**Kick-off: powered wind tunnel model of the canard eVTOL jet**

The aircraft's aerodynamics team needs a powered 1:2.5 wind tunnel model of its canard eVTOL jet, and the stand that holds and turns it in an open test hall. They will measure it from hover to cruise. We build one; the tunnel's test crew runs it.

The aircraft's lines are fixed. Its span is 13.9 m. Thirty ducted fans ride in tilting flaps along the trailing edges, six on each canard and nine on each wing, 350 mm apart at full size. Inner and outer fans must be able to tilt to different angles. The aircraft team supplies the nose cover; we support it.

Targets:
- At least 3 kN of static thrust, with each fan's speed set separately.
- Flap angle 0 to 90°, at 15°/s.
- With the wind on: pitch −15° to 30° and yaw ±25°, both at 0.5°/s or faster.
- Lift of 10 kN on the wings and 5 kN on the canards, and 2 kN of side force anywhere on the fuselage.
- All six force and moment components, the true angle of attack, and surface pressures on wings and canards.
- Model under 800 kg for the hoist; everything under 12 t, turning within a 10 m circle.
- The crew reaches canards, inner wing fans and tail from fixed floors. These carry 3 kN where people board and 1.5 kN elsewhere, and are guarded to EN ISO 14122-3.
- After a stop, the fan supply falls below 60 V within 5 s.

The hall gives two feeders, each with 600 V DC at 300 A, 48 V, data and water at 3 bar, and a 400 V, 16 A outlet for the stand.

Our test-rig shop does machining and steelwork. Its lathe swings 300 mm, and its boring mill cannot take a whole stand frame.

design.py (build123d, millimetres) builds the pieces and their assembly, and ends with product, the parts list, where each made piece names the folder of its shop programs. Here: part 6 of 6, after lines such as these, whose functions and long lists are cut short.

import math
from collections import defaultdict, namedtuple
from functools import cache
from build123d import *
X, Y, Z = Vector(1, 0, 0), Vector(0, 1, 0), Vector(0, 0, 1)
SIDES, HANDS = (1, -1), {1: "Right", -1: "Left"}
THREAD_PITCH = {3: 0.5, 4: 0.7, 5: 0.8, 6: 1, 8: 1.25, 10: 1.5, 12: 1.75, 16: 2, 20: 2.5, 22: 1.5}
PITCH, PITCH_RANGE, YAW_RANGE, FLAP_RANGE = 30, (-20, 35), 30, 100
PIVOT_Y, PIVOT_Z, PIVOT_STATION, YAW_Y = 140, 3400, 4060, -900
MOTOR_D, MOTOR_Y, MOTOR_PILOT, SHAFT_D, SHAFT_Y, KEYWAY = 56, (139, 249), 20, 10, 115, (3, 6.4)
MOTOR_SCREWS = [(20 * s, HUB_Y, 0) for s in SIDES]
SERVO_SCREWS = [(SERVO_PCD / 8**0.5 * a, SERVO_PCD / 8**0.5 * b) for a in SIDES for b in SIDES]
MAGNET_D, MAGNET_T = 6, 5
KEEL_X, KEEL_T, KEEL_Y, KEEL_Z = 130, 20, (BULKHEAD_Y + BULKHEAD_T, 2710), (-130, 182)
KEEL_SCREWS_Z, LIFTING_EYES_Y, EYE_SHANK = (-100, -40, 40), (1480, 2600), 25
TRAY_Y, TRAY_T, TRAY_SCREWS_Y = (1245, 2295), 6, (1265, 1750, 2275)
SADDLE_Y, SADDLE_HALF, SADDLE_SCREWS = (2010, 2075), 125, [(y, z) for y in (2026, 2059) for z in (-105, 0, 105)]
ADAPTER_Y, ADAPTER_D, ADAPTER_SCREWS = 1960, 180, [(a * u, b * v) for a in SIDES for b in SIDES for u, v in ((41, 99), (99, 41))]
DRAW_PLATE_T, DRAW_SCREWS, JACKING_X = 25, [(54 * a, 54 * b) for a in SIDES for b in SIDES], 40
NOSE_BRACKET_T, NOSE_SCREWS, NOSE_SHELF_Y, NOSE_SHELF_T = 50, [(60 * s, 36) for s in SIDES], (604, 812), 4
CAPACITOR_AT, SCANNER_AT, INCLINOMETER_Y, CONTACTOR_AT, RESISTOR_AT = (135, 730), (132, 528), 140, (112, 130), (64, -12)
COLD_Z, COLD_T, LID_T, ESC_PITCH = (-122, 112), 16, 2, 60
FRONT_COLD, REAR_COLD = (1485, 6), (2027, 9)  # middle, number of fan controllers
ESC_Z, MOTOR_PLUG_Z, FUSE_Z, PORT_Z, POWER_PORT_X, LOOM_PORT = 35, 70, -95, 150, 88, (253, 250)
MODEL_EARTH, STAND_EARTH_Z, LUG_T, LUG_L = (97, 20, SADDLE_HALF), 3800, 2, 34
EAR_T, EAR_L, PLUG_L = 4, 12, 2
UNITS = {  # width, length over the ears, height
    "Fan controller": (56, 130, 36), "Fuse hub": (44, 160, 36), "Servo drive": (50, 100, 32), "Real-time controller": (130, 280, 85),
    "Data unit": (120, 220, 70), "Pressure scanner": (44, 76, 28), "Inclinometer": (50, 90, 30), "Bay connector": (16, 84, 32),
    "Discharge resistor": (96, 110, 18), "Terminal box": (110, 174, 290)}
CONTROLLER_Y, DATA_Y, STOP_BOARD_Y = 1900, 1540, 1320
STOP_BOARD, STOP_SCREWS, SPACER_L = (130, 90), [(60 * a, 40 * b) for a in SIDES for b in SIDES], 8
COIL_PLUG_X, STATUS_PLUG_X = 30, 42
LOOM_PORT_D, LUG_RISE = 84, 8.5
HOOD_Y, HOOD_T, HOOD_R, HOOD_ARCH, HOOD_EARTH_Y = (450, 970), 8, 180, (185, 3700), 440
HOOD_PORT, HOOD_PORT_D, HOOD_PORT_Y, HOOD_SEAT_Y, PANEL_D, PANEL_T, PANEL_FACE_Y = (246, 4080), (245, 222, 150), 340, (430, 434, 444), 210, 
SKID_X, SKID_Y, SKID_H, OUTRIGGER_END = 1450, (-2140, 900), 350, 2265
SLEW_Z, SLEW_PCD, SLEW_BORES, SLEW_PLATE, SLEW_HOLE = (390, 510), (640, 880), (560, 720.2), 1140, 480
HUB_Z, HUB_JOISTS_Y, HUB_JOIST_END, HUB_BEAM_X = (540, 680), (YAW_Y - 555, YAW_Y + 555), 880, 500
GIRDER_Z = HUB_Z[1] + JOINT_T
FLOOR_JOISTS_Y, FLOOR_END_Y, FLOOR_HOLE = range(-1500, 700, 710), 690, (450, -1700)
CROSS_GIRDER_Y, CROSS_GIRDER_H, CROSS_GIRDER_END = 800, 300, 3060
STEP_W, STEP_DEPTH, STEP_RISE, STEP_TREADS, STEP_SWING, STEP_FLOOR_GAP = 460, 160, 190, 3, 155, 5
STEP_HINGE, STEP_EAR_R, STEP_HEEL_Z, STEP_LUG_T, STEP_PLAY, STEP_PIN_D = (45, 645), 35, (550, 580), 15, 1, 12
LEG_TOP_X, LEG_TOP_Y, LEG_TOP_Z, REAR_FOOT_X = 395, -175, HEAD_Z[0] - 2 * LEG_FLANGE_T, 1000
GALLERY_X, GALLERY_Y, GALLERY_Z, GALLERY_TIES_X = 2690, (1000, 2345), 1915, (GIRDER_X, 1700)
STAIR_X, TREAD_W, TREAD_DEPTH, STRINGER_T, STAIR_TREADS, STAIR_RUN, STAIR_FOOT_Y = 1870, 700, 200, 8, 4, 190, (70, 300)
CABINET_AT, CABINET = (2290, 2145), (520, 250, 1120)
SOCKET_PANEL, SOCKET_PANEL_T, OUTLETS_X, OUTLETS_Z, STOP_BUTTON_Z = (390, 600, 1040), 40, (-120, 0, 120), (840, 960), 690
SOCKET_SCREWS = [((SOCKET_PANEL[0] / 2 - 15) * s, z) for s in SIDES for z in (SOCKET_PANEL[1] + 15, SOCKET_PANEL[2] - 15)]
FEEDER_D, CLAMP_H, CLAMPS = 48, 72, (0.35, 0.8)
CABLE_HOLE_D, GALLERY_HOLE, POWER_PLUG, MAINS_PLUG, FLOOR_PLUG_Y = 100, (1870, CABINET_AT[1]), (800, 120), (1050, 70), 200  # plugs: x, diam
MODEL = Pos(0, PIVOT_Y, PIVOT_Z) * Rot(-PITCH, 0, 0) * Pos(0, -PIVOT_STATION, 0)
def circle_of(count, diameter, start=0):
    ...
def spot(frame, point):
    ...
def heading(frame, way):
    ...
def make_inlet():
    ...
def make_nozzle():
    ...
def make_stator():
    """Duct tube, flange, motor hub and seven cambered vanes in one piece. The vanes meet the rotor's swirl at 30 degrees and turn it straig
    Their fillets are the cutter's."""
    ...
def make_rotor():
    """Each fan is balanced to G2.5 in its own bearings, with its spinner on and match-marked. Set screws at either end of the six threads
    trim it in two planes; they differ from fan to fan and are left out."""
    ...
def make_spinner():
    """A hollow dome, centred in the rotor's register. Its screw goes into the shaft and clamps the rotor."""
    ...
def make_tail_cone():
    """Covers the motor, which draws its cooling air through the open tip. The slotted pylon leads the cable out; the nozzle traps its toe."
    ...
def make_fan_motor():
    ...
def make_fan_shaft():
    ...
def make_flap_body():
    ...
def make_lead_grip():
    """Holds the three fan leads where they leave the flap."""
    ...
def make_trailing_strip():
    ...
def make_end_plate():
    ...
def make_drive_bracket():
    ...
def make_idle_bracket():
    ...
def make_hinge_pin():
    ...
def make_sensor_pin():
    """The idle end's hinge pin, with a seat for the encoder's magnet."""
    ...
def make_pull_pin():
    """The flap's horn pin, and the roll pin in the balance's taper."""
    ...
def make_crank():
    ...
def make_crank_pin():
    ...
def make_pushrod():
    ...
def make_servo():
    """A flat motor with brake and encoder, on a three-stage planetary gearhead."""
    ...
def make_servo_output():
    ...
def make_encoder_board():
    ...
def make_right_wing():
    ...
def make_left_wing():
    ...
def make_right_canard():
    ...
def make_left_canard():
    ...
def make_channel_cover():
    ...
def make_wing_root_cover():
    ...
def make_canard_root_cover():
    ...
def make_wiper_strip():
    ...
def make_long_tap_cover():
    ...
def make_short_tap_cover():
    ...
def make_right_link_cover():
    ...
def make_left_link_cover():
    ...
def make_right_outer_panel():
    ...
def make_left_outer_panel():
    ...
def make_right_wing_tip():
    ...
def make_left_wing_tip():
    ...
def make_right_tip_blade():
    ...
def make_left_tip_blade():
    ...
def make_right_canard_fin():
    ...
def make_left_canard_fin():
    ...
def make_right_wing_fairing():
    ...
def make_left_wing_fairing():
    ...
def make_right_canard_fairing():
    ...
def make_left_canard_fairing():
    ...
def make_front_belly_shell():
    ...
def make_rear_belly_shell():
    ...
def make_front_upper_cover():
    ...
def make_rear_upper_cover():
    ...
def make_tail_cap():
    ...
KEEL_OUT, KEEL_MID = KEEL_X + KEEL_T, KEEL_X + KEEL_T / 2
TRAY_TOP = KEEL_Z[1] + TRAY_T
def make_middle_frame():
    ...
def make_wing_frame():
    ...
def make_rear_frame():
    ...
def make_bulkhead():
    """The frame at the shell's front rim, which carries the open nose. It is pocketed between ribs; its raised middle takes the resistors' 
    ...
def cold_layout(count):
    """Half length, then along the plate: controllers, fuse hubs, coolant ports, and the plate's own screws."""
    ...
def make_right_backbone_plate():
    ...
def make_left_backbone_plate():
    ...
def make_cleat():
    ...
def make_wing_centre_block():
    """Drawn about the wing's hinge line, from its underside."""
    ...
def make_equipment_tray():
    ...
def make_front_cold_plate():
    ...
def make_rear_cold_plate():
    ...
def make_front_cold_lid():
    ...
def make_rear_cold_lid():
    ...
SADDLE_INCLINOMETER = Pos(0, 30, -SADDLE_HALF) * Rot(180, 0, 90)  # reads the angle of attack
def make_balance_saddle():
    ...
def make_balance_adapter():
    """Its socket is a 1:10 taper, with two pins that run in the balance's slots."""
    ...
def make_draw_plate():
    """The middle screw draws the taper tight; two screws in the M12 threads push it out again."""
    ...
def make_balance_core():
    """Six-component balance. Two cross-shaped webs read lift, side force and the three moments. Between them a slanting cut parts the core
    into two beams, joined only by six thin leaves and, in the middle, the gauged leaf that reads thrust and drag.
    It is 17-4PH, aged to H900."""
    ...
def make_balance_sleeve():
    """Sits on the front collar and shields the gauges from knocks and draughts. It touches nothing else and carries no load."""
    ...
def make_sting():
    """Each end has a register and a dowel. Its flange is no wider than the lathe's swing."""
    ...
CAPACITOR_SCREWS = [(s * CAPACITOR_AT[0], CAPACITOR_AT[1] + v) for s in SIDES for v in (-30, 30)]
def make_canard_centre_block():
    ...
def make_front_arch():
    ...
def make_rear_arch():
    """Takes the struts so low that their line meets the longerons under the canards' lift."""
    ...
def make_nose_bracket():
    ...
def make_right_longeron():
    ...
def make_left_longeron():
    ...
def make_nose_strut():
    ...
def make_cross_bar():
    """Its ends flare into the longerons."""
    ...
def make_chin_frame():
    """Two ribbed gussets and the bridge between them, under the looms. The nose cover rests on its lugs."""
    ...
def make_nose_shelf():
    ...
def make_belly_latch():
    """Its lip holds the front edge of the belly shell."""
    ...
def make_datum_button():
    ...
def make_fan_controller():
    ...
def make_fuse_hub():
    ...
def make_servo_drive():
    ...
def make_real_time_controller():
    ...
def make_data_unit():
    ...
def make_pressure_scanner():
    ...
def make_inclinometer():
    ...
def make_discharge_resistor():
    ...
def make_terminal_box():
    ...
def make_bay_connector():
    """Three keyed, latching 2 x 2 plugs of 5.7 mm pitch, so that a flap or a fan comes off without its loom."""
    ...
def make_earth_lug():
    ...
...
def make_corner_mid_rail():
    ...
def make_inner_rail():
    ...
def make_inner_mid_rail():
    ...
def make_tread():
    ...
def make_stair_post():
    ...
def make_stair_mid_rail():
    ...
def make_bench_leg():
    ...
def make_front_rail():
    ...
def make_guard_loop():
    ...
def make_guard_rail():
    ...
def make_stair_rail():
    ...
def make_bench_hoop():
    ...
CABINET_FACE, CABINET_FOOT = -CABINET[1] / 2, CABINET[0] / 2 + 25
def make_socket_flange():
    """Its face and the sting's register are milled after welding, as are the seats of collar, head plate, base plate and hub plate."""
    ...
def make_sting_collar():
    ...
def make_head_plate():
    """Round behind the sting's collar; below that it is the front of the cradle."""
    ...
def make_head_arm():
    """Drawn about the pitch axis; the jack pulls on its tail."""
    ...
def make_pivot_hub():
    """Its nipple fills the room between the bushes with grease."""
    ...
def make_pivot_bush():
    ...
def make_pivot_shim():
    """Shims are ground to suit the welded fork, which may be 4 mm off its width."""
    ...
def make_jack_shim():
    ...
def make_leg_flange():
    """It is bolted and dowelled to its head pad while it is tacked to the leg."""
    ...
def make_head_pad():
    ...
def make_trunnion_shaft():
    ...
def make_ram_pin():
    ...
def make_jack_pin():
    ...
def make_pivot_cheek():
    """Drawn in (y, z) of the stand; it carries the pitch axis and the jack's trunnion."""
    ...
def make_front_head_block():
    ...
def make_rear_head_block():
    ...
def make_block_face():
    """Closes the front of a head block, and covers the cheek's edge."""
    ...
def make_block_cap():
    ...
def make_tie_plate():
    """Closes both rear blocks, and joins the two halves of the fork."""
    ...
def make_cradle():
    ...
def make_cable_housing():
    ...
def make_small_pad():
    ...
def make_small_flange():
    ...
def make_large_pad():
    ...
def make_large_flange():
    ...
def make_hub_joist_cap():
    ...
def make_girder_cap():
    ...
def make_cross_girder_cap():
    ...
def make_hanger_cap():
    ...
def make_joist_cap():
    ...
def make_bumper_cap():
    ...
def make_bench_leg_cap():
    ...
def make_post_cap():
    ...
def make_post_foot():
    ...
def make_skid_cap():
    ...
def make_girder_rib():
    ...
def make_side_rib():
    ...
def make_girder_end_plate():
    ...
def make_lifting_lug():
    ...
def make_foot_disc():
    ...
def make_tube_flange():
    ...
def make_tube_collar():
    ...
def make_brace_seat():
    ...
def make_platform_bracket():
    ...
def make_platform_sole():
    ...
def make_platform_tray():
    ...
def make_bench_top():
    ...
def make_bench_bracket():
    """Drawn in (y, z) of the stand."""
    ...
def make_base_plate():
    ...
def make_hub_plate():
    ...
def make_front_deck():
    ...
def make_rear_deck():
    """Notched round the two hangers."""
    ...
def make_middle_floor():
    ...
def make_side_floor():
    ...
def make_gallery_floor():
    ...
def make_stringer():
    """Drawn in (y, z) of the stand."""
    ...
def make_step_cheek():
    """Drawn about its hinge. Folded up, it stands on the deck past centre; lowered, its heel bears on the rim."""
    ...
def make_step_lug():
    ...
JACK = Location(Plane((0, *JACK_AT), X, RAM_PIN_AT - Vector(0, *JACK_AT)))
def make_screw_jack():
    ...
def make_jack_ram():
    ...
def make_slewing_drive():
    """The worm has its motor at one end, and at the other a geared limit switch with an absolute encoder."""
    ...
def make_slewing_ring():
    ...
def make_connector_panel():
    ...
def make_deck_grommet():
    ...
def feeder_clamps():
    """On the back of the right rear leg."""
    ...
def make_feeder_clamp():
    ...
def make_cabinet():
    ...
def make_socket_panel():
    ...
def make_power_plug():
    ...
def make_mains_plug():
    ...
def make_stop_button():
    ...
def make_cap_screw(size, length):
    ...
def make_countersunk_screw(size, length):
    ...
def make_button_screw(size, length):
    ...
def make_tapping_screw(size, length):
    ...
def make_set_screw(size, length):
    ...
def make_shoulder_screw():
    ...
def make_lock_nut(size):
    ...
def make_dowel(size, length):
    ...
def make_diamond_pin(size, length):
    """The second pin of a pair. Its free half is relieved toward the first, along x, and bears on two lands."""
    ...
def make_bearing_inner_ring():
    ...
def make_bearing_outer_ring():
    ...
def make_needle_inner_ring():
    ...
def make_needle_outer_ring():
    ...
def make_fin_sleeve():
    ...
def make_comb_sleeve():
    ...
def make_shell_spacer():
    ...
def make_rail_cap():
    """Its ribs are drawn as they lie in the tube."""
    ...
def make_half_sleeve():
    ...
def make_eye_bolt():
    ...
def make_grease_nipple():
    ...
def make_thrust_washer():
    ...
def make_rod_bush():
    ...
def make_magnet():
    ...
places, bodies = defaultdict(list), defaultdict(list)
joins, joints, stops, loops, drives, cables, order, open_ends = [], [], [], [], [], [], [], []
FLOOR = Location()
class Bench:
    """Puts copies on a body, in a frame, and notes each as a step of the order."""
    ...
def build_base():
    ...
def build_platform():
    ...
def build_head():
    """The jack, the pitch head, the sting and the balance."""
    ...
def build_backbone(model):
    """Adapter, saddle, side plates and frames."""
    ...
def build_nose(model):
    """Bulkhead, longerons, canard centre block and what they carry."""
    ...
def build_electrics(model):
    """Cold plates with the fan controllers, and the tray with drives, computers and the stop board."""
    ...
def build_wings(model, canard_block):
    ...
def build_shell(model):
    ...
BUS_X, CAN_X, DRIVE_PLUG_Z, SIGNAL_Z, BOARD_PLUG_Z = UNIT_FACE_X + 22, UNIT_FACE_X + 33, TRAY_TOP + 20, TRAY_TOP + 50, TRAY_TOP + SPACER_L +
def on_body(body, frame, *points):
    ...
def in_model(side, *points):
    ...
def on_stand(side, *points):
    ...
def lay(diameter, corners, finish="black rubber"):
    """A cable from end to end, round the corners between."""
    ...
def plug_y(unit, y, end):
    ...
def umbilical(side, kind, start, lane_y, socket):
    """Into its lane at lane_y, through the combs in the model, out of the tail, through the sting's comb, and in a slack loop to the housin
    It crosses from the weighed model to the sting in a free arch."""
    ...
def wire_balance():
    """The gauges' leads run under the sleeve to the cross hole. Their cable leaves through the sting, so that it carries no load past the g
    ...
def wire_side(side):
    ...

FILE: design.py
def wire():
    for side in SIDES:
        wire_side(side)
    front, rear = (plug_y("Real-time controller", CONTROLLER_Y, end) for end in (-1, 1))
    edge = STOP_BOARD_Y + STOP_BOARD[1] / 2 - 4
    umbilical(-1, "signal", [(0, rear, SIGNAL_Z), (0, 2100, SIGNAL_Z)], 2190, (-48, 20))
    umbilical(1, "signal", [(0, edge, BOARD_PLUG_Z + 2), (0, edge + 24, BOARD_PLUG_Z + 2)], 1430, (-48, 20))
    lay(6, in_model(1, (0, front, SIGNAL_Z), (0, plug_y("Data unit", DATA_Y, 1), SIGNAL_Z)))
    lay(5, in_model(1, (45, front, SIGNAL_Z), (45, 1730, SIGNAL_Z), (70, 1670, SIGNAL_Z), (70, 1425, 215), (STATUS_PLUG_X, 1392, BOARD_PLUG_Z), (STATUS_PLUG_X, edge, BOARD_PLUG_Z)))
    x, y, z = spot(Pos(0, SADDLE_Y[0], 0) * SADDLE_INCLINOMETER, (0, plug_y("Inclinometer", 0, 1), 18))
    lay(4, in_model(math.copysign(1, x), (abs(x), y, z), (116, y, z), (116, 2150, z), (116, 2150, 110), (124, 2150, 168), (62, 2150, 174), (62, 2150, 222), (72, 2060, 222), (72, 1740, 222),
                    (45, 1690, SIGNAL_Z), (45, plug_y("Data unit", DATA_Y, 1), SIGNAL_Z)))
    lay(4, in_model(1, (0, plug_y("Data unit", DATA_Y, -1), SIGNAL_Z), (0, 1100, SIGNAL_Z), (0, 620, 135), (0, 265, 135), (0, 215, NOSE_BRACKET_T + 18),
                    (0, plug_y("Inclinometer", INCLINOMETER_Y, 1), NOSE_BRACKET_T + 18)))
    wire_balance()

    # The stand's earth, from the right panel
    u, v = HOOD_PORT[0] - 40, HOOD_PORT[1] - 45
    y, z = HOOD_EARTH_Y - LUG_RISE, STAND_EARTH_Z + LUG_L
    lay(14, on_stand(1, (0, y, z), (0, y, z + 60), (60, 280, v), (u, 280, v), (u, PANEL_FACE_Y, v)))

    # The stand's two motors with their encoders and limit switches, the stop loop and the data link end in the cabinet. Each lead has a lane of its own
    under_gallery, behind_legs = GALLERY_UNDER - 30, CROSS_GIRDER_Y + 160

    def to_cabinet(x, lane):
        y, z = GALLERY_HOLE[1] + lane, GALLERY_Z + 150
        return on_stand(1, (x, y, under_gallery), (GALLERY_HOLE[0], y, under_gallery), (GALLERY_HOLE[0], y, z), (CABINET_AT[0] - CABINET[0] / 2, y, z))

    def along_girder(y, lane):
        x, z = GIRDER_IN - 45 + lane, GIRDER_Z + 60
        return on_stand(1, (x, y, z), (x, GALLERY_HOLE[1] + lane, z)) + to_cabinet(x, lane)

    def from_ring(v):
        return on_stand(1, (0, YAW_Y + v, HUB_Z[0] + 50), (330, YAW_Y + v, HUB_Z[0] + 50), (330, YAW_Y + v, GIRDER_Z + 60))

    def down_leg(x, lane):
        return on_stand(1, (x - 400, behind_legs, 2600), (x, behind_legs, under_gallery)) + to_cabinet(x, lane)
    lay(14, on_body("jack", JACK, (65, 320, -110), (260, 320, -110)) + down_leg(850, -2))
    for k in (0, 9):
        lay(8, on_stand(1, (u + k, HOOD_SEAT_Y[0], v), (u + k, 640, v), (110 + k, 880, 3700), (110 + k, behind_legs, 3300), (110 + k, behind_legs, 3020)) + down_leg(870 + k, 11 + k))
    cabinet = Pos(*CABINET_AT, GALLERY_Z) * Pos(0, CABINET_FACE - SOCKET_PANEL_T, 0)
    lay(5, on_body("yaw", cabinet, (0, 20, STOP_BUTTON_Z), (0, SOCKET_PANEL_T, STOP_BUTTON_Z)))
    # A spare extension lead hangs coiled from an outlet; its free end is parked in a dead socket
    coil, (x0, _, x1), z = [(x, -50 - 2 * k, 330 + 1.2 * v) for k, (x, v) in enumerate(circle_of(8, 420, 157.5) * 3)], OUTLETS_X, OUTLETS_Z[0]
    lay(14, on_body("yaw", cabinet, (x0, -30, z), (x0, -90, z), *coil[:-2], (x1, -110, z), (x1, -30, z)), "#4f6661 rubber")
    motor = Vector(500, YAW_Y + 530, SLEW_Z[0] + 57)
    lay(14, on_body("base", FLOOR, motor, motor + X * 160, (660, YAW_Y - 40, motor.Z), (660, YAW_Y - 40, 150), (0, YAW_Y - 40, 150)) + from_ring(-40) + along_girder(YAW_Y - 40, -18))
    sensor, (outer, inner) = Vector(-400, motor.Y, motor.Z), (spot(TERMINAL_BOX, (UNITS["Terminal box"][0] / 2 + PLUG_L, -30 * s, 70)) for s in SIDES)

    def from_box(gland, v):
        y = FLOOR_HOLE[1] + v
        return on_stand(1, gland, (gland.X, y, gland.Z), (FLOOR_HOLE[0], y, gland.Z), (FLOOR_HOLE[0], y, GIRDER_Z + 60))
    lay(8, on_body("base", FLOOR, sensor, sensor - X * 260, (-660, YAW_Y - 60, motor.Z), (-660, YAW_Y - 60, 150), (0, YAW_Y - 60, 150)) + from_ring(-60) + from_box(inner, 12)[::-1])
    lay(8, from_box(outer, -12) + along_girder(FLOOR_HOLE[1] - 12, 29))

    # Supply: from plugs on the floor, over the base and up through the slewing ring
    def from_plug(piece, plug, side, u, v):
        x, height = side * plug[0], plug[1] / 2
        Bench("base", FLOOR, order).put(piece, [(x, FLOOR_PLUG_Y, height)], Y, 2500)
        return on_body("base", FLOOR, (x, FLOOR_PLUG_Y, height), (x, -100, height), (x, -330, SKID_H + height / 2), (x, -680, SKID_H + height / 2), (x, YAW_Y + v, 100), (side * u, YAW_Y + v, 100))
    lay(14, from_plug("Mains plug", MAINS_PLUG, 1, 0, 40) + from_ring(40) + along_girder(YAW_Y + 40, -34))
    (low, high), y, z = (spot(at, (0, 0, CLAMP_H / 2)) for at in feeder_clamps()), CROSS_GIRDER_Y + 150, GIRDER_Z + 48
    for side in SIDES:
        lay(FEEDER_D, from_plug("Power plug", POWER_PLUG, side, 35, 0) + on_stand(
            side, (35, YAW_Y, z), (35, y, z), (480, y, CROSS_GIRDER_MID), (REAR_FOOT_X + 60, y, CROSS_GIRDER_MID), low - (high - low) / 3, high + (high - low) / 6,
            (165, high.Y, 3040), (165, high.Y, 3560), (HOOD_PORT[0], 800, HOOD_PORT[1]), (HOOD_PORT[0], HOOD_SEAT_Y[0], HOOD_PORT[1])))


def build():
    """The model is built on the bench, hung from a spreader by its four eyes, and slid onto the balance. With the belly off, a key reaches the draw screw from below."""
    build_base()
    build_platform()
    build_head()
    mounted = Bench("pitch", MODEL, order)
    model = mounted.aside()
    build_backbone(model)
    model.put("Equipment tray", way=-Y, travel=1100)
    model.screws("Cap screw M6x20", [(s * KEEL_MID, y, TRAY_TOP) for s in SIDES for y in TRAY_SCREWS_Y], Z)
    model.put("Eye bolt", [(s * KEEL_MID, y, z) for s in SIDES for y, z in zip(LIFTING_EYES_Y, (TRAY_TOP, KEEL_Z[1]))], travel=40)
    canard_block = build_nose(model)
    build_electrics(model)
    build_wings(model, canard_block)
    mounted.group("model", model, -Y, 1200)
    mounted.screws("Cap screw M20x60", [(0, ADAPTER_Y - DRAW_PLATE_T, 0)], -Y)
    build_shell(mounted)
    wire()


# ---------------------------------------------------------------- parts list

AL, AL7, STEEL, ALLOY = "aluminium 6061-T6", "aluminium 7075-T6", "structural steel S355", "alloy steel 42CrMo4"
WHITE, YELLOW, BLUE, GREY, BLACK, PEARL = "#eceeee paint", "#e6c018 paint", "#1d559b paint", "#9a9da1 paint", "#24262a paint", "#dcdee2 paint"


def handed(*names):
    return [f"{hand} {name}" for name in names for hand in HANDS.values()]


MADE = [
    ("PA12", "#24262a plastic", ["Inlet", "Nozzle", *handed("canard fin")]),
    ("PA12", "white plastic", ["Tail cone"]),
    ("PA12", PEARL, handed("wing tip", "tip blade", "wing fairing", "canard fairing")),
    ("PA12", "#111826 paint", ["Tail cap"]),
    ("cast epoxy", "#111826 paint", ["Front belly shell", "Rear belly shell", "Front upper cover", "Rear upper cover"]),
    (AL7, PEARL, handed("wing", "canard", "outer panel")),
    (AL7, BLACK, ["Flap body", "Stator", "Canard centre block"]),
    (AL7, "aluminium", ["Rotor", "Spinner", "Wing centre block", "Balance saddle"]),
    (AL, PEARL, ["Channel cover", "Wing root cover", "Canard root cover", *handed("link cover")]),
    ("acetal (POM)", "white plastic", ["Wiper strip"]),
    ("acetal (POM)", "black plastic", ["Loom comb", "Sting comb"]),
    ("FR4", "green", ["Encoder board", "Stop board"]),
    ("stainless steel 303", "stainless steel", ["Sensor pin"]),
    (AL, BLACK, ["Long tap cover", "Short tap cover", "Nose shelf"]),
    (AL, "aluminium", ["Trailing strip", "End plate", "Bulkhead", "Middle frame", "Wing frame", "Rear frame", *handed("backbone plate"), "Cleat", "Equipment tray", "Front cold plate", "Rear cold plate",
                       "Front arch", "Rear arch", "Nose bracket", *handed("longeron"), "Nose strut", "Cross bar", "Chin frame", "Belly latch", "Datum button", "Balance sleeve"]),
    ("aluminium 3003 brazing sheet", "aluminium", ["Front cold lid", "Rear cold lid"]),
    (ALLOY, "steel", ["Drive bracket", "Idle bracket", "Hinge pin", "Pull pin", "Crank", "Crank pin", "Pushrod", "Balance adapter", "Sting", "Trunnion shaft", "Ram pin", "Jack pin"]),
    ("stainless steel 17-4PH", "stainless steel", ["Balance core"]),
    ("stainless steel 304", "stainless steel", ["Pivot shim", "Jack shim"]),
    ("phosphor bronze", "bronze", ["Pivot bush"]),
    (STEEL, GREY, ["Hitch socket", "Draw plate", "Sting socket", "Socket flange", "Head arm", "Pivot hub", "Foot disc", "Step lug"]),
    (STEEL, PEARL, ["Sting collar"]),
    (STEEL, YELLOW, ["Front leg", "Rear leg", "Post cap", "Tie beam", *handed("side beam"), "Platform bracket", "Platform sole", "Leg flange", "Head pad", "Lifting lug", "Tie plate", "Pivot cheek",
                     "Front head block", "Rear head block", "Block face", "Block cap", "Head plate", "Cradle", "Bumper arm", "Bumper cap"]),
    (STEEL, "#c79312 paint", ["Skid", "Outrigger", "Skid cap"]),
    ("cast iron GJL-300", BLUE, ["Cable housing"]),
    (STEEL, BLUE, ["Front girder", "Girder rib", "Long girder", "Girder cap", "Floor joist", "Middle floor", "Cross girder", "Cross girder cap", "Large pad", "Large flange", "Side girder", "Side rib",
                   "Foot tube", "Tube flange", "Tube collar", "Foot post", "Brace seat", *handed("brace"), "Platform tray", "Bench top", "Bench leg", "Bench leg cap", "Bench bracket", "Bench hoop"]),
    (STEEL, BLACK, ["Base beam", "Base plate", "Hub plate", "Hub joist", "Hub joist cap", "Hub beam"]),
    (STEEL, WHITE, ["Small pad", "Small flange", "Spine", "Spine link", "Short joist", "Joist", "Front rim", "Rim stub", "Slanting rim", "Side rim", "Rear rim", "Hanger", "Hanger cap", "Front deck",
                    "Rear deck", "Rail post", "Front rail", "Side rail", "Mid rail", "Front mid rail", "Step cheek", "Step tread", "Side joist", "Joist cap", "Inner fascia", "Slanting fascia",
                    "Front fascia", "Outer fascia", "Stub post", "Side floor", "Girder end plate", "Guard corner post", "Guard post", "Guard mid rail", "Guard rail", "Guard loop", "Gallery beam",
                    "Gallery end beam", "Gallery tie", "Gallery post", "Gallery floor", "Post foot", "Gallery rail post", "Gallery rear rail", "Gallery side rail", "Rear mid rail", "Side mid rail",
                    "Corner mid rail", "Inner rail", "Inner mid rail", "Stringer", "Tread", "Stair post", "Stair mid rail", "Stair rail"])]
STANDARDS = {"Cap screw": "ISO4762", "Countersunk screw": "ISO10642", "Button screw": "ISO7380", "Set screw": "ISO4026", "Tapping screw": "TAPPING", "Dowel": "ISO2338", "Lock nut": "ISO7040"}


def threads(size, points, way, depth, male=False):
    return [{"male": male, "d": size, "pitch": THREAD_PITCH[size], "from": Vector(p), "to": Vector(p) + way * depth} for p in points]


def unit(name, finish, grams, material="aluminium", **words):
    return {"bought": name, "finish": finish, "material": material, "grams": grams, **words}


FAN_MOTOR = "brushless inrunner motor 56 x 110, 600 V, 8.5 kW rated, 12 kW peak at 25000 rpm, with its cooling impeller and two spindle bearings"
SERVO = "servo gearmotor 48 V 100 W (0.34 N m) with brake, encoder and 62 mm three-stage low-backlash planetary gearhead 200:1, 50 N m rated, 70 N m peak"
NEEDLE = "aligning needle bearing PNA 12/28, 12 x 28 x 12"
SCREW_JACK = "screw jack actuator 100 kN, 460 mm stroke, self-locking, with 400 V 3 kW brake motor, absolute encoder and two limit switches"
SLEWING = "slewing drive 760 mm, ball slewing ring with self-locking worm gearbox, 400 V 1.5 kW brake motor, absolute encoder and geared limit switch"
BOUGHT = {
    "Fan motor": unit(FAN_MOTOR, "steel", 1220, "steel", threads=threads(4, [(x, MOTOR_Y[0], z) for x, _, z in MOTOR_SCREWS], Y, 8)),
    "Fan shaft": unit(FAN_MOTOR, "steel", 130, "steel", threads=threads(5, [(0, SHAFT_Y, 0)], Y, 13)),
    "Servo": unit(SERVO, BLACK, 2000, "steel", threads=threads(5, [(u, v, 0) for u, v in SERVO_SCREWS], -Z, 10)),
    "Servo output": unit(SERVO, "steel", 200, "steel"),
    "Bearing outer ring": {"bought": "BEARING 6001"},
    "Bearing inner ring": {"bought": "BEARING 6001"},
    "Needle outer ring": unit(NEEDLE, "steel", 30, "steel"),
    "Needle inner ring": unit(NEEDLE, "steel", 6, "steel"),
    "Thrust washer": unit("PTFE-lined steel thrust washer 16 x 30 x 1.5", "bronze", 5, "steel"),
    "Rod bush": unit("PTFE-lined steel plain bush 12 x 14 x 8", "bronze", 3, "steel"),
    "Magnet": {"bought": f"MAGNET {MAGNET_D}x{MAGNET_T}"},
    "Fan controller": unit("sensorless brushless motor controller 600 V 25 A with motor overload trip, CAN, base cooled", BLACK, 320),
    "Fuse hub": unit("DC distribution block 600 V 300 A with three 25 A fuses and CAN pass-through", "#c8551e plastic", 350, "PA6"),
    "Servo drive": unit("servo drive 48 V 4 A with its own fuse, 30 A loop-through, two-channel safe torque off, CAN, brake output and second encoder input", BLACK, 180),
    "Real-time controller": unit("real-time controller 48 V 40 W, Ethernet, two CAN ports, watchdog relay", GREY, 2200),
    "Data unit": unit("data acquisition unit 48 V 15 W", GREY, 1400),
    "Pressure scanner": unit("miniature pressure scanner, 16 ports, 24 V 4 W", "aluminium", 190),
    "Inclinometer": unit("servo inclinometer 24 V 1 W", BLACK, 230),
    "Contactor": unit("sealed two-pole DC contactor 900 V 350 A with precharge, discharge contact, mirror contact and shrouded terminals, 24 V 12 W coil", "aluminium", 1100),
    "Link capacitor": unit("DC link film capacitor 400 uF 900 V", "#33352a paint", 620, threads=threads(6, [(0, y - CAPACITOR_AT[1], 0) for _, y in CAPACITOR_SCREWS[:2]], -Z, 14)),
    "Hose elbow": unit("push-in swivel elbow M10 with sealing ring, for 10 mm tube", "brass", 45, "brass", threads=threads(10, [(0, 0, 0)], -Y, 9, True)),
    "Strain gauge": unit("foil strain gauge half bridge 350 ohm", "#b9772a plastic", 0.1, "polyimide"),
    "Grommet": unit("rubber grommet 74 x 84 x 40", "black rubber", 80, "rubber"),
    **{f"Diamond pin {size}": unit(f"hardened diamond locating pin {size}", "steel", grams, "steel") for size, grams in (("5x12", 1.5), ("10x40", 20), ("16x40", 52))},
    "Shoulder screw": unit("shoulder screw 12 x 10, M10, to ISO 7379", "zinc steel", 35, "steel", threads=threads(10, [(0, 0, -STRINGER_T - 2 * STEP_PLAY)], -Z, 16, True)),
    "Deck grommet": unit("rubber grommet 90 x 100 x 5", "black rubber", 30, "rubber"),
    "Feeder clamp": unit("two-piece cable clamp 48 mm to DIN 3015 on its weld plate", BLACK, 350, "steel"),
    "Bay connector": unit("connector block, three keyed latching 2 x 2 plugs, 5.7 mm pitch, 600 V 23 A", "#c8551e plastic", 70, "PA6"),
    "Earth lug": unit("crimped earth cable lug 50 mm2 for M8", "copper", 30, "copper"),
    "Discharge resistor": unit("flat aluminium-housed resistor 2.2 kohm 200 W 1250 V, with leads", "aluminium", 330),
    "Accelerometer": unit("three-axis servo accelerometer 24 V 1 W", "#55525c paint", 280),
    "Terminal box": unit("terminal box 150 x 290 x 110 with two cable glands, 24 V", "#c4c8c4 plastic", 1200, "ABS"),
    "Eye bolt": unit("high-tensile lifting eye bolt M10 x 25, grade 8 to EN 1677-1, 1000 kg along its axis", "zinc steel", 110, "steel", threads=threads(10, [(0, 0, 0)], -Z, EYE_SHANK, True)),  # the backbone plates take no larger thread
    "Grease nipple": unit("grease nipple M10 to DIN 71412", "zinc steel", 9, "steel", threads=threads(10, [(0, 0, 0)], -Z, 7, True)),
    "Half sleeve": unit("weld-on half sleeve for 42.4 mm tube, 40 long", GREY, 85, "steel"),
    "Lead grip": unit("split rubber strain relief insert for three 7 mm leads", "black rubber", 3, "rubber"),
    "Rail cap": unit("ribbed end plug for 42.4 mm tube", "white plastic", 8, "HDPE"),
    "Fin sleeve": unit("headed compression limiter for M6, 16 mm", "brass", 6, "brass"),
    "Comb sleeve": unit("headed compression limiter for M8, 12 mm", "brass", 8, "brass"),
    "Shell spacer": unit("aluminium spacer 5.5 x 12 x 6", "aluminium", 1.5),
    "Board spacer": unit("nylon spacer 3.2 x 6 x 8", "white plastic", 0.2, "PA6"),
    "Screw jack": unit(SCREW_JACK, WHITE, 150000, "cast iron"),
    "Jack ram": unit(SCREW_JACK, "steel", 30000, "steel"),
    "Slewing drive": unit(SLEWING, BLACK, 260000, "cast iron"),
    "Slewing ring": unit(SLEWING, "steel", 150000, "steel", threads=threads(20, [(x, y, SLEW_Z[1] - SLEW_Z[0]) for x, y in circle_of(12, SLEW_PCD[1], 15)], -Z, 40)),
    "Connector panel": unit("multi-coupling plate: 600 V 300 A with earth, 48 V, signal and two coolant couplings", BLACK, 2000),
    "Power plug": unit("hybrid power supply plug 600 V 300 A with earth, 48 V, data and two coolant couplings", "black plastic", 1800, "PA6"),
    "Mains plug": unit("mains plug IEC 60309, 400 V 16 A, five poles with earth", "red plastic", 250, "PA6"),
    "Cabinet": unit("drive cabinet 400 V 3~ 16 A with main switch, fuses, earth stud, two inverters, two-axis motion controller with Ethernet, and safety relay", WHITE, 45000, "steel",
                    threads=threads(6, [(x, CABINET_FACE, z) for x, z in SOCKET_SCREWS], Y, 14)),
    "Socket panel": unit("socket combination, five outlets and a parking socket", "#c8551e plastic", 3000, "PA6", threads=threads(22, [(0, CABINET_FACE - SOCKET_PANEL_T, STOP_BUTTON_Z)], Y, 30)),
    "Stop button": unit("emergency stop button 22 mm, 24 V 4 A, two break contacts", "red plastic", 80, "PA6", threads=threads(22, [(0, 0, 0)], Y, 20, True))}


def parts_list():
    pieces = {name: {"folder": name.lower().replace(" ", "_"), "material": material, "finish": finish} for material, finish, names in MADE for name in names}
    for name in places:
        kind, _, size = name.rpartition(" ")
        if kind in STANDARDS:
            pieces[name] = {"bought": f"{STANDARDS[kind]} {size}", "finish": "steel" if kind == "Dowel" else "zinc steel"}
    return pieces | BOUGHT


def boarding(angle):
    return {"move": {f"{hand.lower()} steps": angle for hand in HANDS.values()}, "seconds": 0.75}


def working(pitch, yaw, flap, fan_turns):
    """A test point: angle of attack, sideslip and flap angle, with all fans running."""
    move = {"pitch": pitch - PITCH, "yaw": yaw}
    for joint in joints:
        if joint["name"].endswith("flap"):
            move[joint["name"]] = flap
        elif " fan " in joint["name"]:
            move[joint["name"]] = 360 * fan_turns
    return {"move": move, "seconds": 1.5}


def coolant(y, count):
    inlet, outlet = (spot(MODEL, (KEEL_OUT + LID_T + COLD_T / 2, y + u, PORT_Z - 10)) for u in sorted(cold_layout(count)[3]))
    return {"of": "water", "bar": 3, "in": inlet, "out": outlet, "bore": 5}


def plain(value):
    """The same, with vectors as lists."""
    if isinstance(value, dict):
        return {key: plain(item) for key, item in value.items()}
    if isinstance(value, Vector):
        return [round(c, 6) for c in value]
    return [plain(item) for item in value] if isinstance(value, (list, tuple)) else value


def placed(name, piece):
    return [at * piece for at in places[name]]


if __name__ == "__main__":
    build()
    assembly = Compound(children=[
        *placed("Base beam", make_base_beam()),  # Base beam
        *placed("Skid", make_skid()),  # Skid
        *placed("Outrigger", make_outrigger()),  # Outrigger
        *placed("Skid cap", make_skid_cap()),  # Skid cap
        *placed("Base plate", make_base_plate()),  # Base plate
        *placed("Slewing drive", make_slewing_drive()),  # Slewing drive
        *placed("Slewing ring", make_slewing_ring()),  # Slewing ring
        *placed("Hitch socket", make_hitch_socket()),  # Hitch socket
        *placed("Step lug", make_step_lug()),  # Step lug
        *placed("Front leg", make_front_leg()),  # Front leg
        *placed("Rear leg", make_rear_leg()),  # Rear leg
        *placed("Post cap", make_post_cap()),  # Post cap
        *placed("Tie beam", make_tie_beam()),  # Tie beam
        *placed("Platform bracket", make_platform_bracket()),  # Platform bracket
        *placed("Platform sole", make_platform_sole()),  # Platform sole
        *placed("Tie plate", make_tie_plate()),  # Tie plate
        *placed("Pivot cheek", make_pivot_cheek()),  # Pivot cheek
        *placed("Front head block", make_front_head_block()),  # Front head block
        *placed("Rear head block", make_rear_head_block()),  # Rear head block
        *placed("Block face", make_block_face()),  # Block face
        *placed("Block cap", make_block_cap()),  # Block cap
        *placed("Cradle", make_cradle()),  # Cradle
        *placed("Bumper arm", make_bumper_arm()),  # Bumper arm
        *placed("Bumper cap", make_bumper_cap()),  # Bumper cap
        *placed("Cable housing", make_cable_housing()),  # Cable housing
        *placed("Front girder", make_front_girder()),  # Front girder
        *placed("Girder rib", make_girder_rib()),  # Girder rib
        *placed("Long girder", make_long_girder()),  # Long girder
        *placed("Girder cap", make_girder_cap()),  # Girder cap
        *placed("Floor joist", make_floor_joist()),  # Floor joist
        *placed("Middle floor", make_middle_floor()),  # Middle floor
        *placed("Cross girder", make_cross_girder()),  # Cross girder
        *placed("Cross girder cap", make_cross_girder_cap()),  # Cross girder cap
        *placed("Large pad", make_large_pad()),  # Large pad
        *placed("Large flange", make_large_flange()),  # Large flange
        *placed("Side girder", make_side_girder()),  # Side girder
        *placed("Foot tube", make_foot_tube()),  # Foot tube
        *placed("Tube flange", make_tube_flange()),  # Tube flange
        *placed("Tube collar", make_tube_collar()),  # Tube collar
        *placed("Foot post", make_foot_post()),  # Foot post
        *placed("Brace seat", make_brace_seat()),  # Brace seat
        *placed("Platform tray", make_platform_tray()),  # Platform tray
        *placed("Bench top", make_bench_top()),  # Bench top
        *placed("Bench leg", make_bench_leg()),  # Bench leg
        *placed("Bench leg cap", make_bench_leg_cap()),  # Bench leg cap
        *placed("Bench bracket", make_bench_bracket()),  # Bench bracket
        *placed("Bench hoop", make_bench_hoop()),  # Bench hoop
        *placed("Hub plate", make_hub_plate()),  # Hub plate
        *placed("Hub joist", make_hub_joist()),  # Hub joist
        *placed("Hub joist cap", make_hub_joist_cap()),  # Hub joist cap
        *placed("Small pad", make_small_pad()),  # Small pad
        *placed("Small flange", make_small_flange()),  # Small flange
        *placed("Spine", make_spine()),  # Spine
        *placed("Spine link", make_spine_link()),  # Spine link
        *placed("Short joist", make_short_joist()),  # Short joist
        *placed("Joist", make_joist()),  # Joist
        *placed("Front rim", make_front_rim()),  # Front rim
        *placed("Slanting rim", make_slanting_rim()),  # Slanting rim
        *placed("Side rim", make_side_rim()),  # Side rim
        *placed("Rear rim", make_rear_rim()),  # Rear rim
        *placed("Hanger", make_hanger()),  # Hanger
        *placed("Hanger cap", make_hanger_cap()),  # Hanger cap
        *placed("Front deck", make_front_deck()),  # Front deck
        *placed("Rear deck", make_rear_deck()),  # Rear deck
        *placed("Rail post", make_rail_post()),  # Rail post
        *placed("Front rail", make_front_rail()),  # Front rail
        *placed("Side rail", make_side_rail()),  # Side rail
        *placed("Mid rail", make_mid_rail()),  # Mid rail
        *placed("Front mid rail", make_front_mid_rail()),  # Front mid rail
        *placed("Step cheek", make_step_cheek()),  # Step cheek
        *placed("Step tread", make_step_tread()),  # Step tread
        *placed("Side joist", make_side_joist()),  # Side joist
        *placed("Joist cap", make_joist_cap()),  # Joist cap

        *placed("Inner fascia", make_inner_fascia()),  # Inner fascia
        *placed("Slanting fascia", make_slanting_fascia()),  # Slanting fascia
        *placed("Front fascia", make_front_fascia()),  # Front fascia
        *placed("Outer fascia", make_outer_fascia()),  # Outer fascia
        *placed("Stub post", make_stub_post()),  # Stub post
        *placed("Side floor", make_side_floor()),  # Side floor
        *placed("Girder end plate", make_girder_end_plate()),  # Girder end plate
        *placed("Guard corner post", make_guard_corner_post()),  # Guard corner post
        *placed("Guard post", make_guard_post()),  # Guard post
        *placed("Guard mid rail", make_guard_mid_rail()),  # Guard mid rail
        *placed("Guard rail", make_guard_rail()),  # Guard rail
        *placed("Guard loop", make_guard_loop()),  # Guard loop
        *placed("Gallery beam", make_gallery_beam()),  # Gallery beam
        *placed("Gallery tie", make_gallery_tie()),  # Gallery tie
        *placed("Gallery post", make_gallery_post()),  # Gallery post
        *placed("Gallery floor", make_gallery_floor()),  # Gallery floor
        *placed("Post foot", make_post_foot()),  # Post foot
        *placed("Gallery rail post", make_gallery_rail_post()),  # Gallery rail post
        *placed("Gallery rear rail", make_gallery_rear_rail()),  # Gallery rear rail
        *placed("Gallery side rail", make_gallery_side_rail()),  # Gallery side rail
        *placed("Rear mid rail", make_rear_mid_rail()),  # Rear mid rail
        *placed("Side mid rail", make_side_mid_rail()),  # Side mid rail
        *placed("Corner mid rail", make_corner_mid_rail()),  # Corner mid rail
        *placed("Inner rail", make_inner_rail()),  # Inner rail
        *placed("Inner mid rail", make_inner_mid_rail()),  # Inner mid rail
        *placed("Stringer", make_stringer()),  # Stringer
        *placed("Tread", make_tread()),  # Tread
        *placed("Stair post", make_stair_post()),  # Stair post
        *placed("Stair mid rail", make_stair_mid_rail()),  # Stair mid rail
        *placed("Stair rail", make_stair_rail()),  # Stair rail
        *placed("Right brace", make_right_brace()),  # Right brace
        *placed("Left brace", make_left_brace()),  # Left brace
        *placed("Right side beam", make_right_side_beam()),  # Right side beam
        *placed("Left side beam", make_left_side_beam()),  # Left side beam
        *placed("Feeder clamp", make_feeder_clamp()),  # Feeder clamp
        *placed("Shoulder screw", make_shoulder_screw()),  # Shoulder screw
        *placed("Rail cap", make_rail_cap()),  # Rail cap
        *placed("Connector panel", make_connector_panel()),  # Connector panel
        *placed("Deck grommet", make_deck_grommet()),  # Deck grommet
        *placed("Earth lug", make_earth_lug()),  # Earth lug
        *placed("Cabinet", make_cabinet()),  # Cabinet
        *placed("Socket panel", make_socket_panel()),  # Socket panel
        *placed("Stop button", make_stop_button()),  # Stop button
        *placed("Pivot hub", make_pivot_hub()),  # Pivot hub
        *placed("Head arm", make_head_arm()),  # Head arm
        *placed("Head plate", make_head_plate()),  # Head plate
        *placed("Pivot bush", make_pivot_bush()),  # Pivot bush
        *placed("Screw jack", make_screw_jack()),  # Screw jack
        *placed("Jack ram", make_jack_ram()),  # Jack ram
        *placed("Ram pin", make_ram_pin()),  # Ram pin
        *placed("Trunnion shaft", make_trunnion_shaft()),  # Trunnion shaft
        *placed("Jack pin", make_jack_pin()),  # Jack pin
        *placed("Sting collar", make_sting_collar()),  # Sting collar
        *placed("Sting socket", make_sting_socket()),  # Sting socket
        *placed("Socket flange", make_socket_flange()),  # Socket flange
        *placed("Sting", make_sting()),  # Sting
        *placed("Sting comb", make_sting_comb()),  # Sting comb
        *placed("Comb sleeve", make_comb_sleeve()),  # Comb sleeve
        *placed("Balance core", make_balance_core()),  # Balance core
        *placed("Strain gauge", make_strain_gauge()),  # Strain gauge
        *placed("Balance sleeve", make_balance_sleeve()),  # Balance sleeve
        *placed("Pull pin", make_pull_pin()),  # Pull pin
        *placed("Balance saddle", make_balance_saddle()),  # Balance saddle
        *placed("Balance adapter", make_balance_adapter()),  # Balance adapter
        *placed("Draw plate", make_draw_plate()),  # Draw plate
        *placed("Right backbone plate", make_right_backbone_plate()),  # Right backbone plate
        *placed("Left backbone plate", make_left_backbone_plate()),  # Left backbone plate
        *placed("Rear frame", make_rear_frame()),  # Rear frame
        *placed("Shell spacer", make_shell_spacer()),  # Shell spacer
        *placed("Cleat", make_cleat()),  # Cleat
        *placed("Wing frame", make_wing_frame()),  # Wing frame
        *placed("Middle frame", make_middle_frame()),  # Middle frame
        *placed("Equipment tray", make_equipment_tray()),  # Equipment tray
        *placed("Bulkhead", make_bulkhead()),  # Bulkhead
        *placed("Grommet", make_grommet()),  # Grommet
        *placed("Contactor", make_contactor()),  # Contactor
        *placed("Right longeron", make_right_longeron()),  # Right longeron
        *placed("Left longeron", make_left_longeron()),  # Left longeron
        *placed("Accelerometer", make_accelerometer()),  # Accelerometer
        *placed("Nose shelf", make_nose_shelf()),  # Nose shelf
        *placed("Link capacitor", make_link_capacitor()),  # Link capacitor
        *placed("Loom comb", make_loom_comb()),  # Loom comb
        *placed("Nose strut", make_nose_strut()),  # Nose strut
        *placed("Canard centre block", make_canard_centre_block()),  # Canard centre block
        *placed("Rear arch", make_rear_arch()),  # Rear arch
        *placed("Cross bar", make_cross_bar()),  # Cross bar
        *placed("Chin frame", make_chin_frame()),  # Chin frame
        *placed("Front arch", make_front_arch()),  # Front arch
        *placed("Nose bracket", make_nose_bracket()),  # Nose bracket
        *placed("Inclinometer", make_inclinometer()),  # Inclinometer
        *placed("Pressure scanner", make_pressure_scanner()),  # Pressure scanner
        *placed("Front cold plate", make_front_cold_plate()),  # Front cold plate
        *placed("Front cold lid", make_front_cold_lid()),  # Front cold lid
        *placed("Hose elbow", make_hose_elbow()),  # Hose elbow
        *placed("Fan controller", make_fan_controller()),  # Fan controller
        *placed("Fuse hub", make_fuse_hub()),  # Fuse hub
        *placed("Rear cold plate", make_rear_cold_plate()),  # Rear cold plate
        *placed("Rear cold lid", make_rear_cold_lid()),  # Rear cold lid
        *placed("Servo drive", make_servo_drive()),  # Servo drive
        *placed("Real-time controller", make_real_time_controller()),  # Real-time controller
        *placed("Data unit", make_data_unit()),  # Data unit
        *placed("Board spacer", make_board_spacer()),  # Board spacer
        *placed("Stop board", make_stop_board()),  # Stop board
        *placed("Wing centre block", make_wing_centre_block()),  # Wing centre block
        *placed("Right canard", make_right_canard()),  # Right canard
        *placed("Idle bracket", make_idle_bracket()),  # Idle bracket
        *placed("Bearing outer ring", make_bearing_outer_ring()),  # Bearing outer ring
        *placed("Bearing inner ring", make_bearing_inner_ring()),  # Bearing inner ring
        *placed("Encoder board", make_encoder_board()),  # Encoder board
        *placed("Drive bracket", make_drive_bracket()),  # Drive bracket
        *placed("Needle outer ring", make_needle_outer_ring()),  # Needle outer ring
        *placed("Needle inner ring", make_needle_inner_ring()),  # Needle inner ring
        *placed("Servo", make_servo()),  # Servo
        *placed("Servo output", make_servo_output()),  # Servo output
        *placed("Crank", make_crank()),  # Crank
        *placed("Pushrod", make_pushrod()),  # Pushrod
        *placed("Rod bush", make_rod_bush()),  # Rod bush
        *placed("Crank pin", make_crank_pin()),  # Crank pin
        *placed("Flap body", make_flap_body()),  # Flap body
        *placed("Lead grip", make_lead_grip()),  # Lead grip
        *placed("Sensor pin", make_sensor_pin()),  # Sensor pin
        *placed("Magnet", make_magnet()),  # Magnet
        *placed("Thrust washer", make_thrust_washer()),  # Thrust washer
        *placed("Hinge pin", make_hinge_pin()),  # Hinge pin
        *placed("End plate", make_end_plate()),  # End plate
        *placed("Stator", make_stator()),  # Stator
        *placed("Fan motor", make_fan_motor()),  # Fan motor
        *placed("Fan shaft", make_fan_shaft()),  # Fan shaft
        *placed("Rotor", make_rotor()),  # Rotor
        *placed("Spinner", make_spinner()),  # Spinner
        *placed("Tail cone", make_tail_cone()),  # Tail cone
        *placed("Nozzle", make_nozzle()),  # Nozzle
        *placed("Inlet", make_inlet()),  # Inlet
        *placed("Trailing strip", make_trailing_strip()),  # Trailing strip
        *placed("Bay connector", make_bay_connector()),  # Bay connector
        *placed("Channel cover", make_channel_cover()),  # Channel cover
        *placed("Wiper strip", make_wiper_strip()),  # Wiper strip
        *placed("Right canard fairing", make_right_canard_fairing()),  # Right canard fairing
        *placed("Canard root cover", make_canard_root_cover()),  # Canard root cover
        *placed("Right canard fin", make_right_canard_fin()),  # Right canard fin
        *placed("Fin sleeve", make_fin_sleeve()),  # Fin sleeve
        *placed("Right wing", make_right_wing()),  # Right wing
        *placed("Right wing fairing", make_right_wing_fairing()),  # Right wing fairing
        *placed("Wing root cover", make_wing_root_cover()),  # Wing root cover
        *placed("Right outer panel", make_right_outer_panel()),  # Right outer panel
        *placed("Long tap cover", make_long_tap_cover()),  # Long tap cover
        *placed("Short tap cover", make_short_tap_cover()),  # Short tap cover
        *placed("Right wing tip", make_right_wing_tip()),  # Right wing tip
        *placed("Right tip blade", make_right_tip_blade()),  # Right tip blade
        *placed("Left canard", make_left_canard()),  # Left canard
        *placed("Left canard fairing", make_left_canard_fairing()),  # Left canard fairing
        *placed("Left canard fin", make_left_canard_fin()),  # Left canard fin
        *placed("Left wing", make_left_wing()),  # Left wing
        *placed("Left wing fairing", make_left_wing_fairing()),  # Left wing fairing
        *placed("Left outer panel", make_left_outer_panel()),  # Left outer panel
        *placed("Left wing tip", make_left_wing_tip()),  # Left wing tip
        *placed("Left tip blade", make_left_tip_blade()),  # Left tip blade
        *placed("Front upper cover", make_front_upper_cover()),  # Front upper cover
        *placed("Rear upper cover", make_rear_upper_cover()),  # Rear upper cover
        *placed("Tail cap", make_tail_cap()),  # Tail cap
        *placed("Front belly shell", make_front_belly_shell()),  # Front belly shell
        *placed("Rear belly shell", make_rear_belly_shell()),  # Rear belly shell
        *placed("Datum button", make_datum_button()),  # Datum button
        *placed("Belly latch", make_belly_latch()),  # Belly latch
        *placed("Mains plug", make_mains_plug()),  # Mains plug
        *placed("Power plug", make_power_plug()),  # Power plug
        *placed("Hub beam", make_hub_beam()),  # Hub beam
        *placed("Rim stub", make_rim_stub()),  # Rim stub
        *placed("Gallery end beam", make_gallery_end_beam()),  # Gallery end beam
        *placed("Half sleeve", make_half_sleeve()),  # Half sleeve
        *placed("Side rib", make_side_rib()),  # Side rib
        *placed("Foot disc", make_foot_disc()),  # Foot disc
        *placed("Lifting lug", make_lifting_lug()),  # Lifting lug
        *placed("Leg flange", make_leg_flange()),  # Leg flange
        *placed("Head pad", make_head_pad()),  # Head pad
        *placed("Terminal box", make_terminal_box()),  # Terminal box
        *placed("Grease nipple", make_grease_nipple()),  # Grease nipple
        *placed("Pivot shim", make_pivot_shim()),  # Pivot shim
        *placed("Jack shim", make_jack_shim()),  # Jack shim
        *placed("Eye bolt", make_eye_bolt()),  # Eye bolt
        *placed("Discharge resistor", make_discharge_resistor()),  # Discharge resistor
        *placed("Right link cover", make_right_link_cover()),  # Right link cover
        *placed("Left link cover", make_left_link_cover()),  # Left link cover
        *placed("Button screw M4x10", make_button_screw(4, 10)),  # Button screw M4x10
        *placed("Button screw M6x25", make_button_screw(6, 25)),  # Button screw M6x25
        *placed("Cap screw M10x40", make_cap_screw(10, 40)),  # Cap screw M10x40
        *placed("Cap screw M10x60", make_cap_screw(10, 60)),  # Cap screw M10x60
        *placed("Cap screw M10x75", make_cap_screw(10, 75)),  # Cap screw M10x75
        *placed("Cap screw M12x50", make_cap_screw(12, 50)),  # Cap screw M12x50
        *placed("Cap screw M16x30", make_cap_screw(16, 30)),  # Cap screw M16x30
        *placed("Cap screw M16x45", make_cap_screw(16, 45)),  # Cap screw M16x45
        *placed("Cap screw M16x70", make_cap_screw(16, 70)),  # Cap screw M16x70
        *placed("Cap screw M16x80", make_cap_screw(16, 80)),  # Cap screw M16x80
        *placed("Cap screw M20x120", make_cap_screw(20, 120)),  # Cap screw M20x120
        *placed("Cap screw M20x60", make_cap_screw(20, 60)),  # Cap screw M20x60
        *placed("Cap screw M20x70", make_cap_screw(20, 70)),  # Cap screw M20x70
        *placed("Cap screw M3x10", make_cap_screw(3, 10)),  # Cap screw M3x10
        *placed("Cap screw M3x16", make_cap_screw(3, 16)),  # Cap screw M3x16
        *placed("Cap screw M4x10", make_cap_screw(4, 10)),  # Cap screw M4x10
        *placed("Cap screw M5x20", make_cap_screw(5, 20)),  # Cap screw M5x20
        *placed("Cap screw M5x45", make_cap_screw(5, 45)),  # Cap screw M5x45
        *placed("Cap screw M6x16", make_cap_screw(6, 16)),  # Cap screw M6x16
        *placed("Cap screw M6x20", make_cap_screw(6, 20)),  # Cap screw M6x20
        *placed("Cap screw M6x30", make_cap_screw(6, 30)),  # Cap screw M6x30
        *placed("Cap screw M6x50", make_cap_screw(6, 50)),  # Cap screw M6x50
        *placed("Cap screw M8x10", make_cap_screw(8, 10)),  # Cap screw M8x10
        *placed("Cap screw M8x25", make_cap_screw(8, 25)),  # Cap screw M8x25
        *placed("Cap screw M8x30", make_cap_screw(8, 30)),  # Cap screw M8x30
        *placed("Cap screw M8x40", make_cap_screw(8, 40)),  # Cap screw M8x40
        *placed("Cap screw M8x55", make_cap_screw(8, 55)),  # Cap screw M8x55
        *placed("Cap screw M8x60", make_cap_screw(8, 60)),  # Cap screw M8x60
        *placed("Countersunk screw M10x70", make_countersunk_screw(10, 70)),  # Countersunk screw M10x70
        *placed("Countersunk screw M12x40", make_countersunk_screw(12, 40)),  # Countersunk screw M12x40
        *placed("Countersunk screw M3x10", make_countersunk_screw(3, 10)),  # Countersunk screw M3x10
        *placed("Countersunk screw M5x20", make_countersunk_screw(5, 20)),  # Countersunk screw M5x20
        *placed("Countersunk screw M5x25", make_countersunk_screw(5, 25)),  # Countersunk screw M5x25
        *placed("Countersunk screw M6x35", make_countersunk_screw(6, 35)),  # Countersunk screw M6x35
        *placed("Countersunk screw M8x45", make_countersunk_screw(8, 45)),  # Countersunk screw M8x45
        *placed("Diamond pin 5x12", make_diamond_pin(5, 12)),  # Diamond pin 5x12
        *placed("Diamond pin 10x40", make_diamond_pin(10, 40)),  # Diamond pin 10x40
        *placed("Diamond pin 16x40", make_diamond_pin(16, 40)),  # Diamond pin 16x40
        *placed("Dowel 10x40", make_dowel(10, 40)),  # Dowel 10x40
        *placed("Dowel 12x60", make_dowel(12, 60)),  # Dowel 12x60
        *placed("Dowel 16x40", make_dowel(16, 40)),  # Dowel 16x40
        *placed("Dowel 5x12", make_dowel(5, 12)),  # Dowel 5x12
        *placed("Lock nut M8", make_lock_nut(8)),  # Lock nut M8
        *placed("Set screw M5x6", make_set_screw(5, 6)),  # Set screw M5x6
        *placed("Tapping screw 4.2x16", make_tapping_screw(4.2, 16)),  # Tapping screw 4.2x16
        *placed("Tapping screw 4.2x22", make_tapping_screw(4.2, 22)),  # Tapping screw 4.2x22
        *placed("Tapping screw 4.2x45", make_tapping_screw(4.2, 45)),  # Tapping screw 4.2x45
    ])

    product = plain({
        "name": "Powered 1:2.5 wind tunnel model of a ducted-fan eVTOL jet, on its sting stand",
        "yearly": 1,
        "pieces": parts_list(),
        "bodies": bodies,
        "joins": joins,
        "joints": joints,
        "stops": stops,
        "loops": loops,
        "drives": drives,
        # Two feeders bring all of these from the tunnel's plant to the housing's panels, and the coolant too; cores and hoses in one sleeve are drawn as one cable
        # 600 V DC: a side takes 220 A at full thrust and is limited to 285 A, fused at 315 A and insulation-monitored in the plant. Two 95 mm2 cores feed the contactor, beside a 50 mm2 earth.
        #   Cores of 70 mm2 go on to the link capacitor and the five fuse hubs. The open contactor puts 2.2 kohm across the link, which is under 60 V in 4 s.
        #   Each hub feeds three fan controllers (25 A), each of these one fan motor (13 A, tripped above 14 A for long) by a 4 x 2.5 mm2 ETFE lead for 150 C, through the bay's connector.
        # 48 V for the flaps: each side has its own 2 x 4 mm2 feed, fused at 25 A, through its five drives (14 A rated, 20 A peak). A drive's 5 mm lead carries
        #   its servo's motor, brake and encoder, its 3 mm lead the hinge's encoder board.
        # 48 V for controller and data unit, fused at 4 A, comes with Ethernet from the left panel. The data unit feeds and reads scanners, inclinometers and accelerometers.
        # The balance's eight bridges (10 V) go through the sting to the left panel; at 1.2 times its rated load the tunnel opens the stop loops and takes the wind off.
        # 24 V, 2 A, from the right panel: two stop loops run through the hall doors and the cabinet's stop button to the stop board. Either one, open, drops both contactors,
        #   the plant's own contactor and the safe torque off lines of all ten drives, and the brakes close. All stays off until the reset button in the control room is pressed.
        # 400 V 3~, 16 A, from the mains plug: the cabinet's inverters feed jack and slewing drive, and its safety relay and their limit switches cut them.
        #   Its motion controller reads both encoders and takes pitch and yaw from the tunnel's computer, by Ethernet from the right panel.
        "cables": cables,
        "order": order,
        "show": [*(boarding(angle) for angle in (STEP_SWING, 0)), working(0, 0, 90, 2), working(PITCH_RANGE[0], 20, 45, 4), working(15, -20, 20, 6), working(PITCH, 0, 0, 8)],
        "carries": [{"on": ["Right wing-1", "Left wing-1"], "newtons": 10000, "way": heading(MODEL, Z)},
                    {"on": ["Right canard-1", "Left canard-1"], "newtons": 5000, "way": heading(MODEL, Z)}, {"on": ["Front deck-1"], "newtons": 3000},
                    *({"on": [floor], "newtons": 1500} for floor in ("Gallery floor-1", "Side floor-1", "Platform tray-1", "Bench top-1"))],
        "spec": {"grams": 550000 + 9000000, "volts": 600,  # estimates: the model, and sting, stand and platform as drawn
                 "flows": [coolant(*plate) for plate in (FRONT_COLD, REAR_COLD)]},
    })
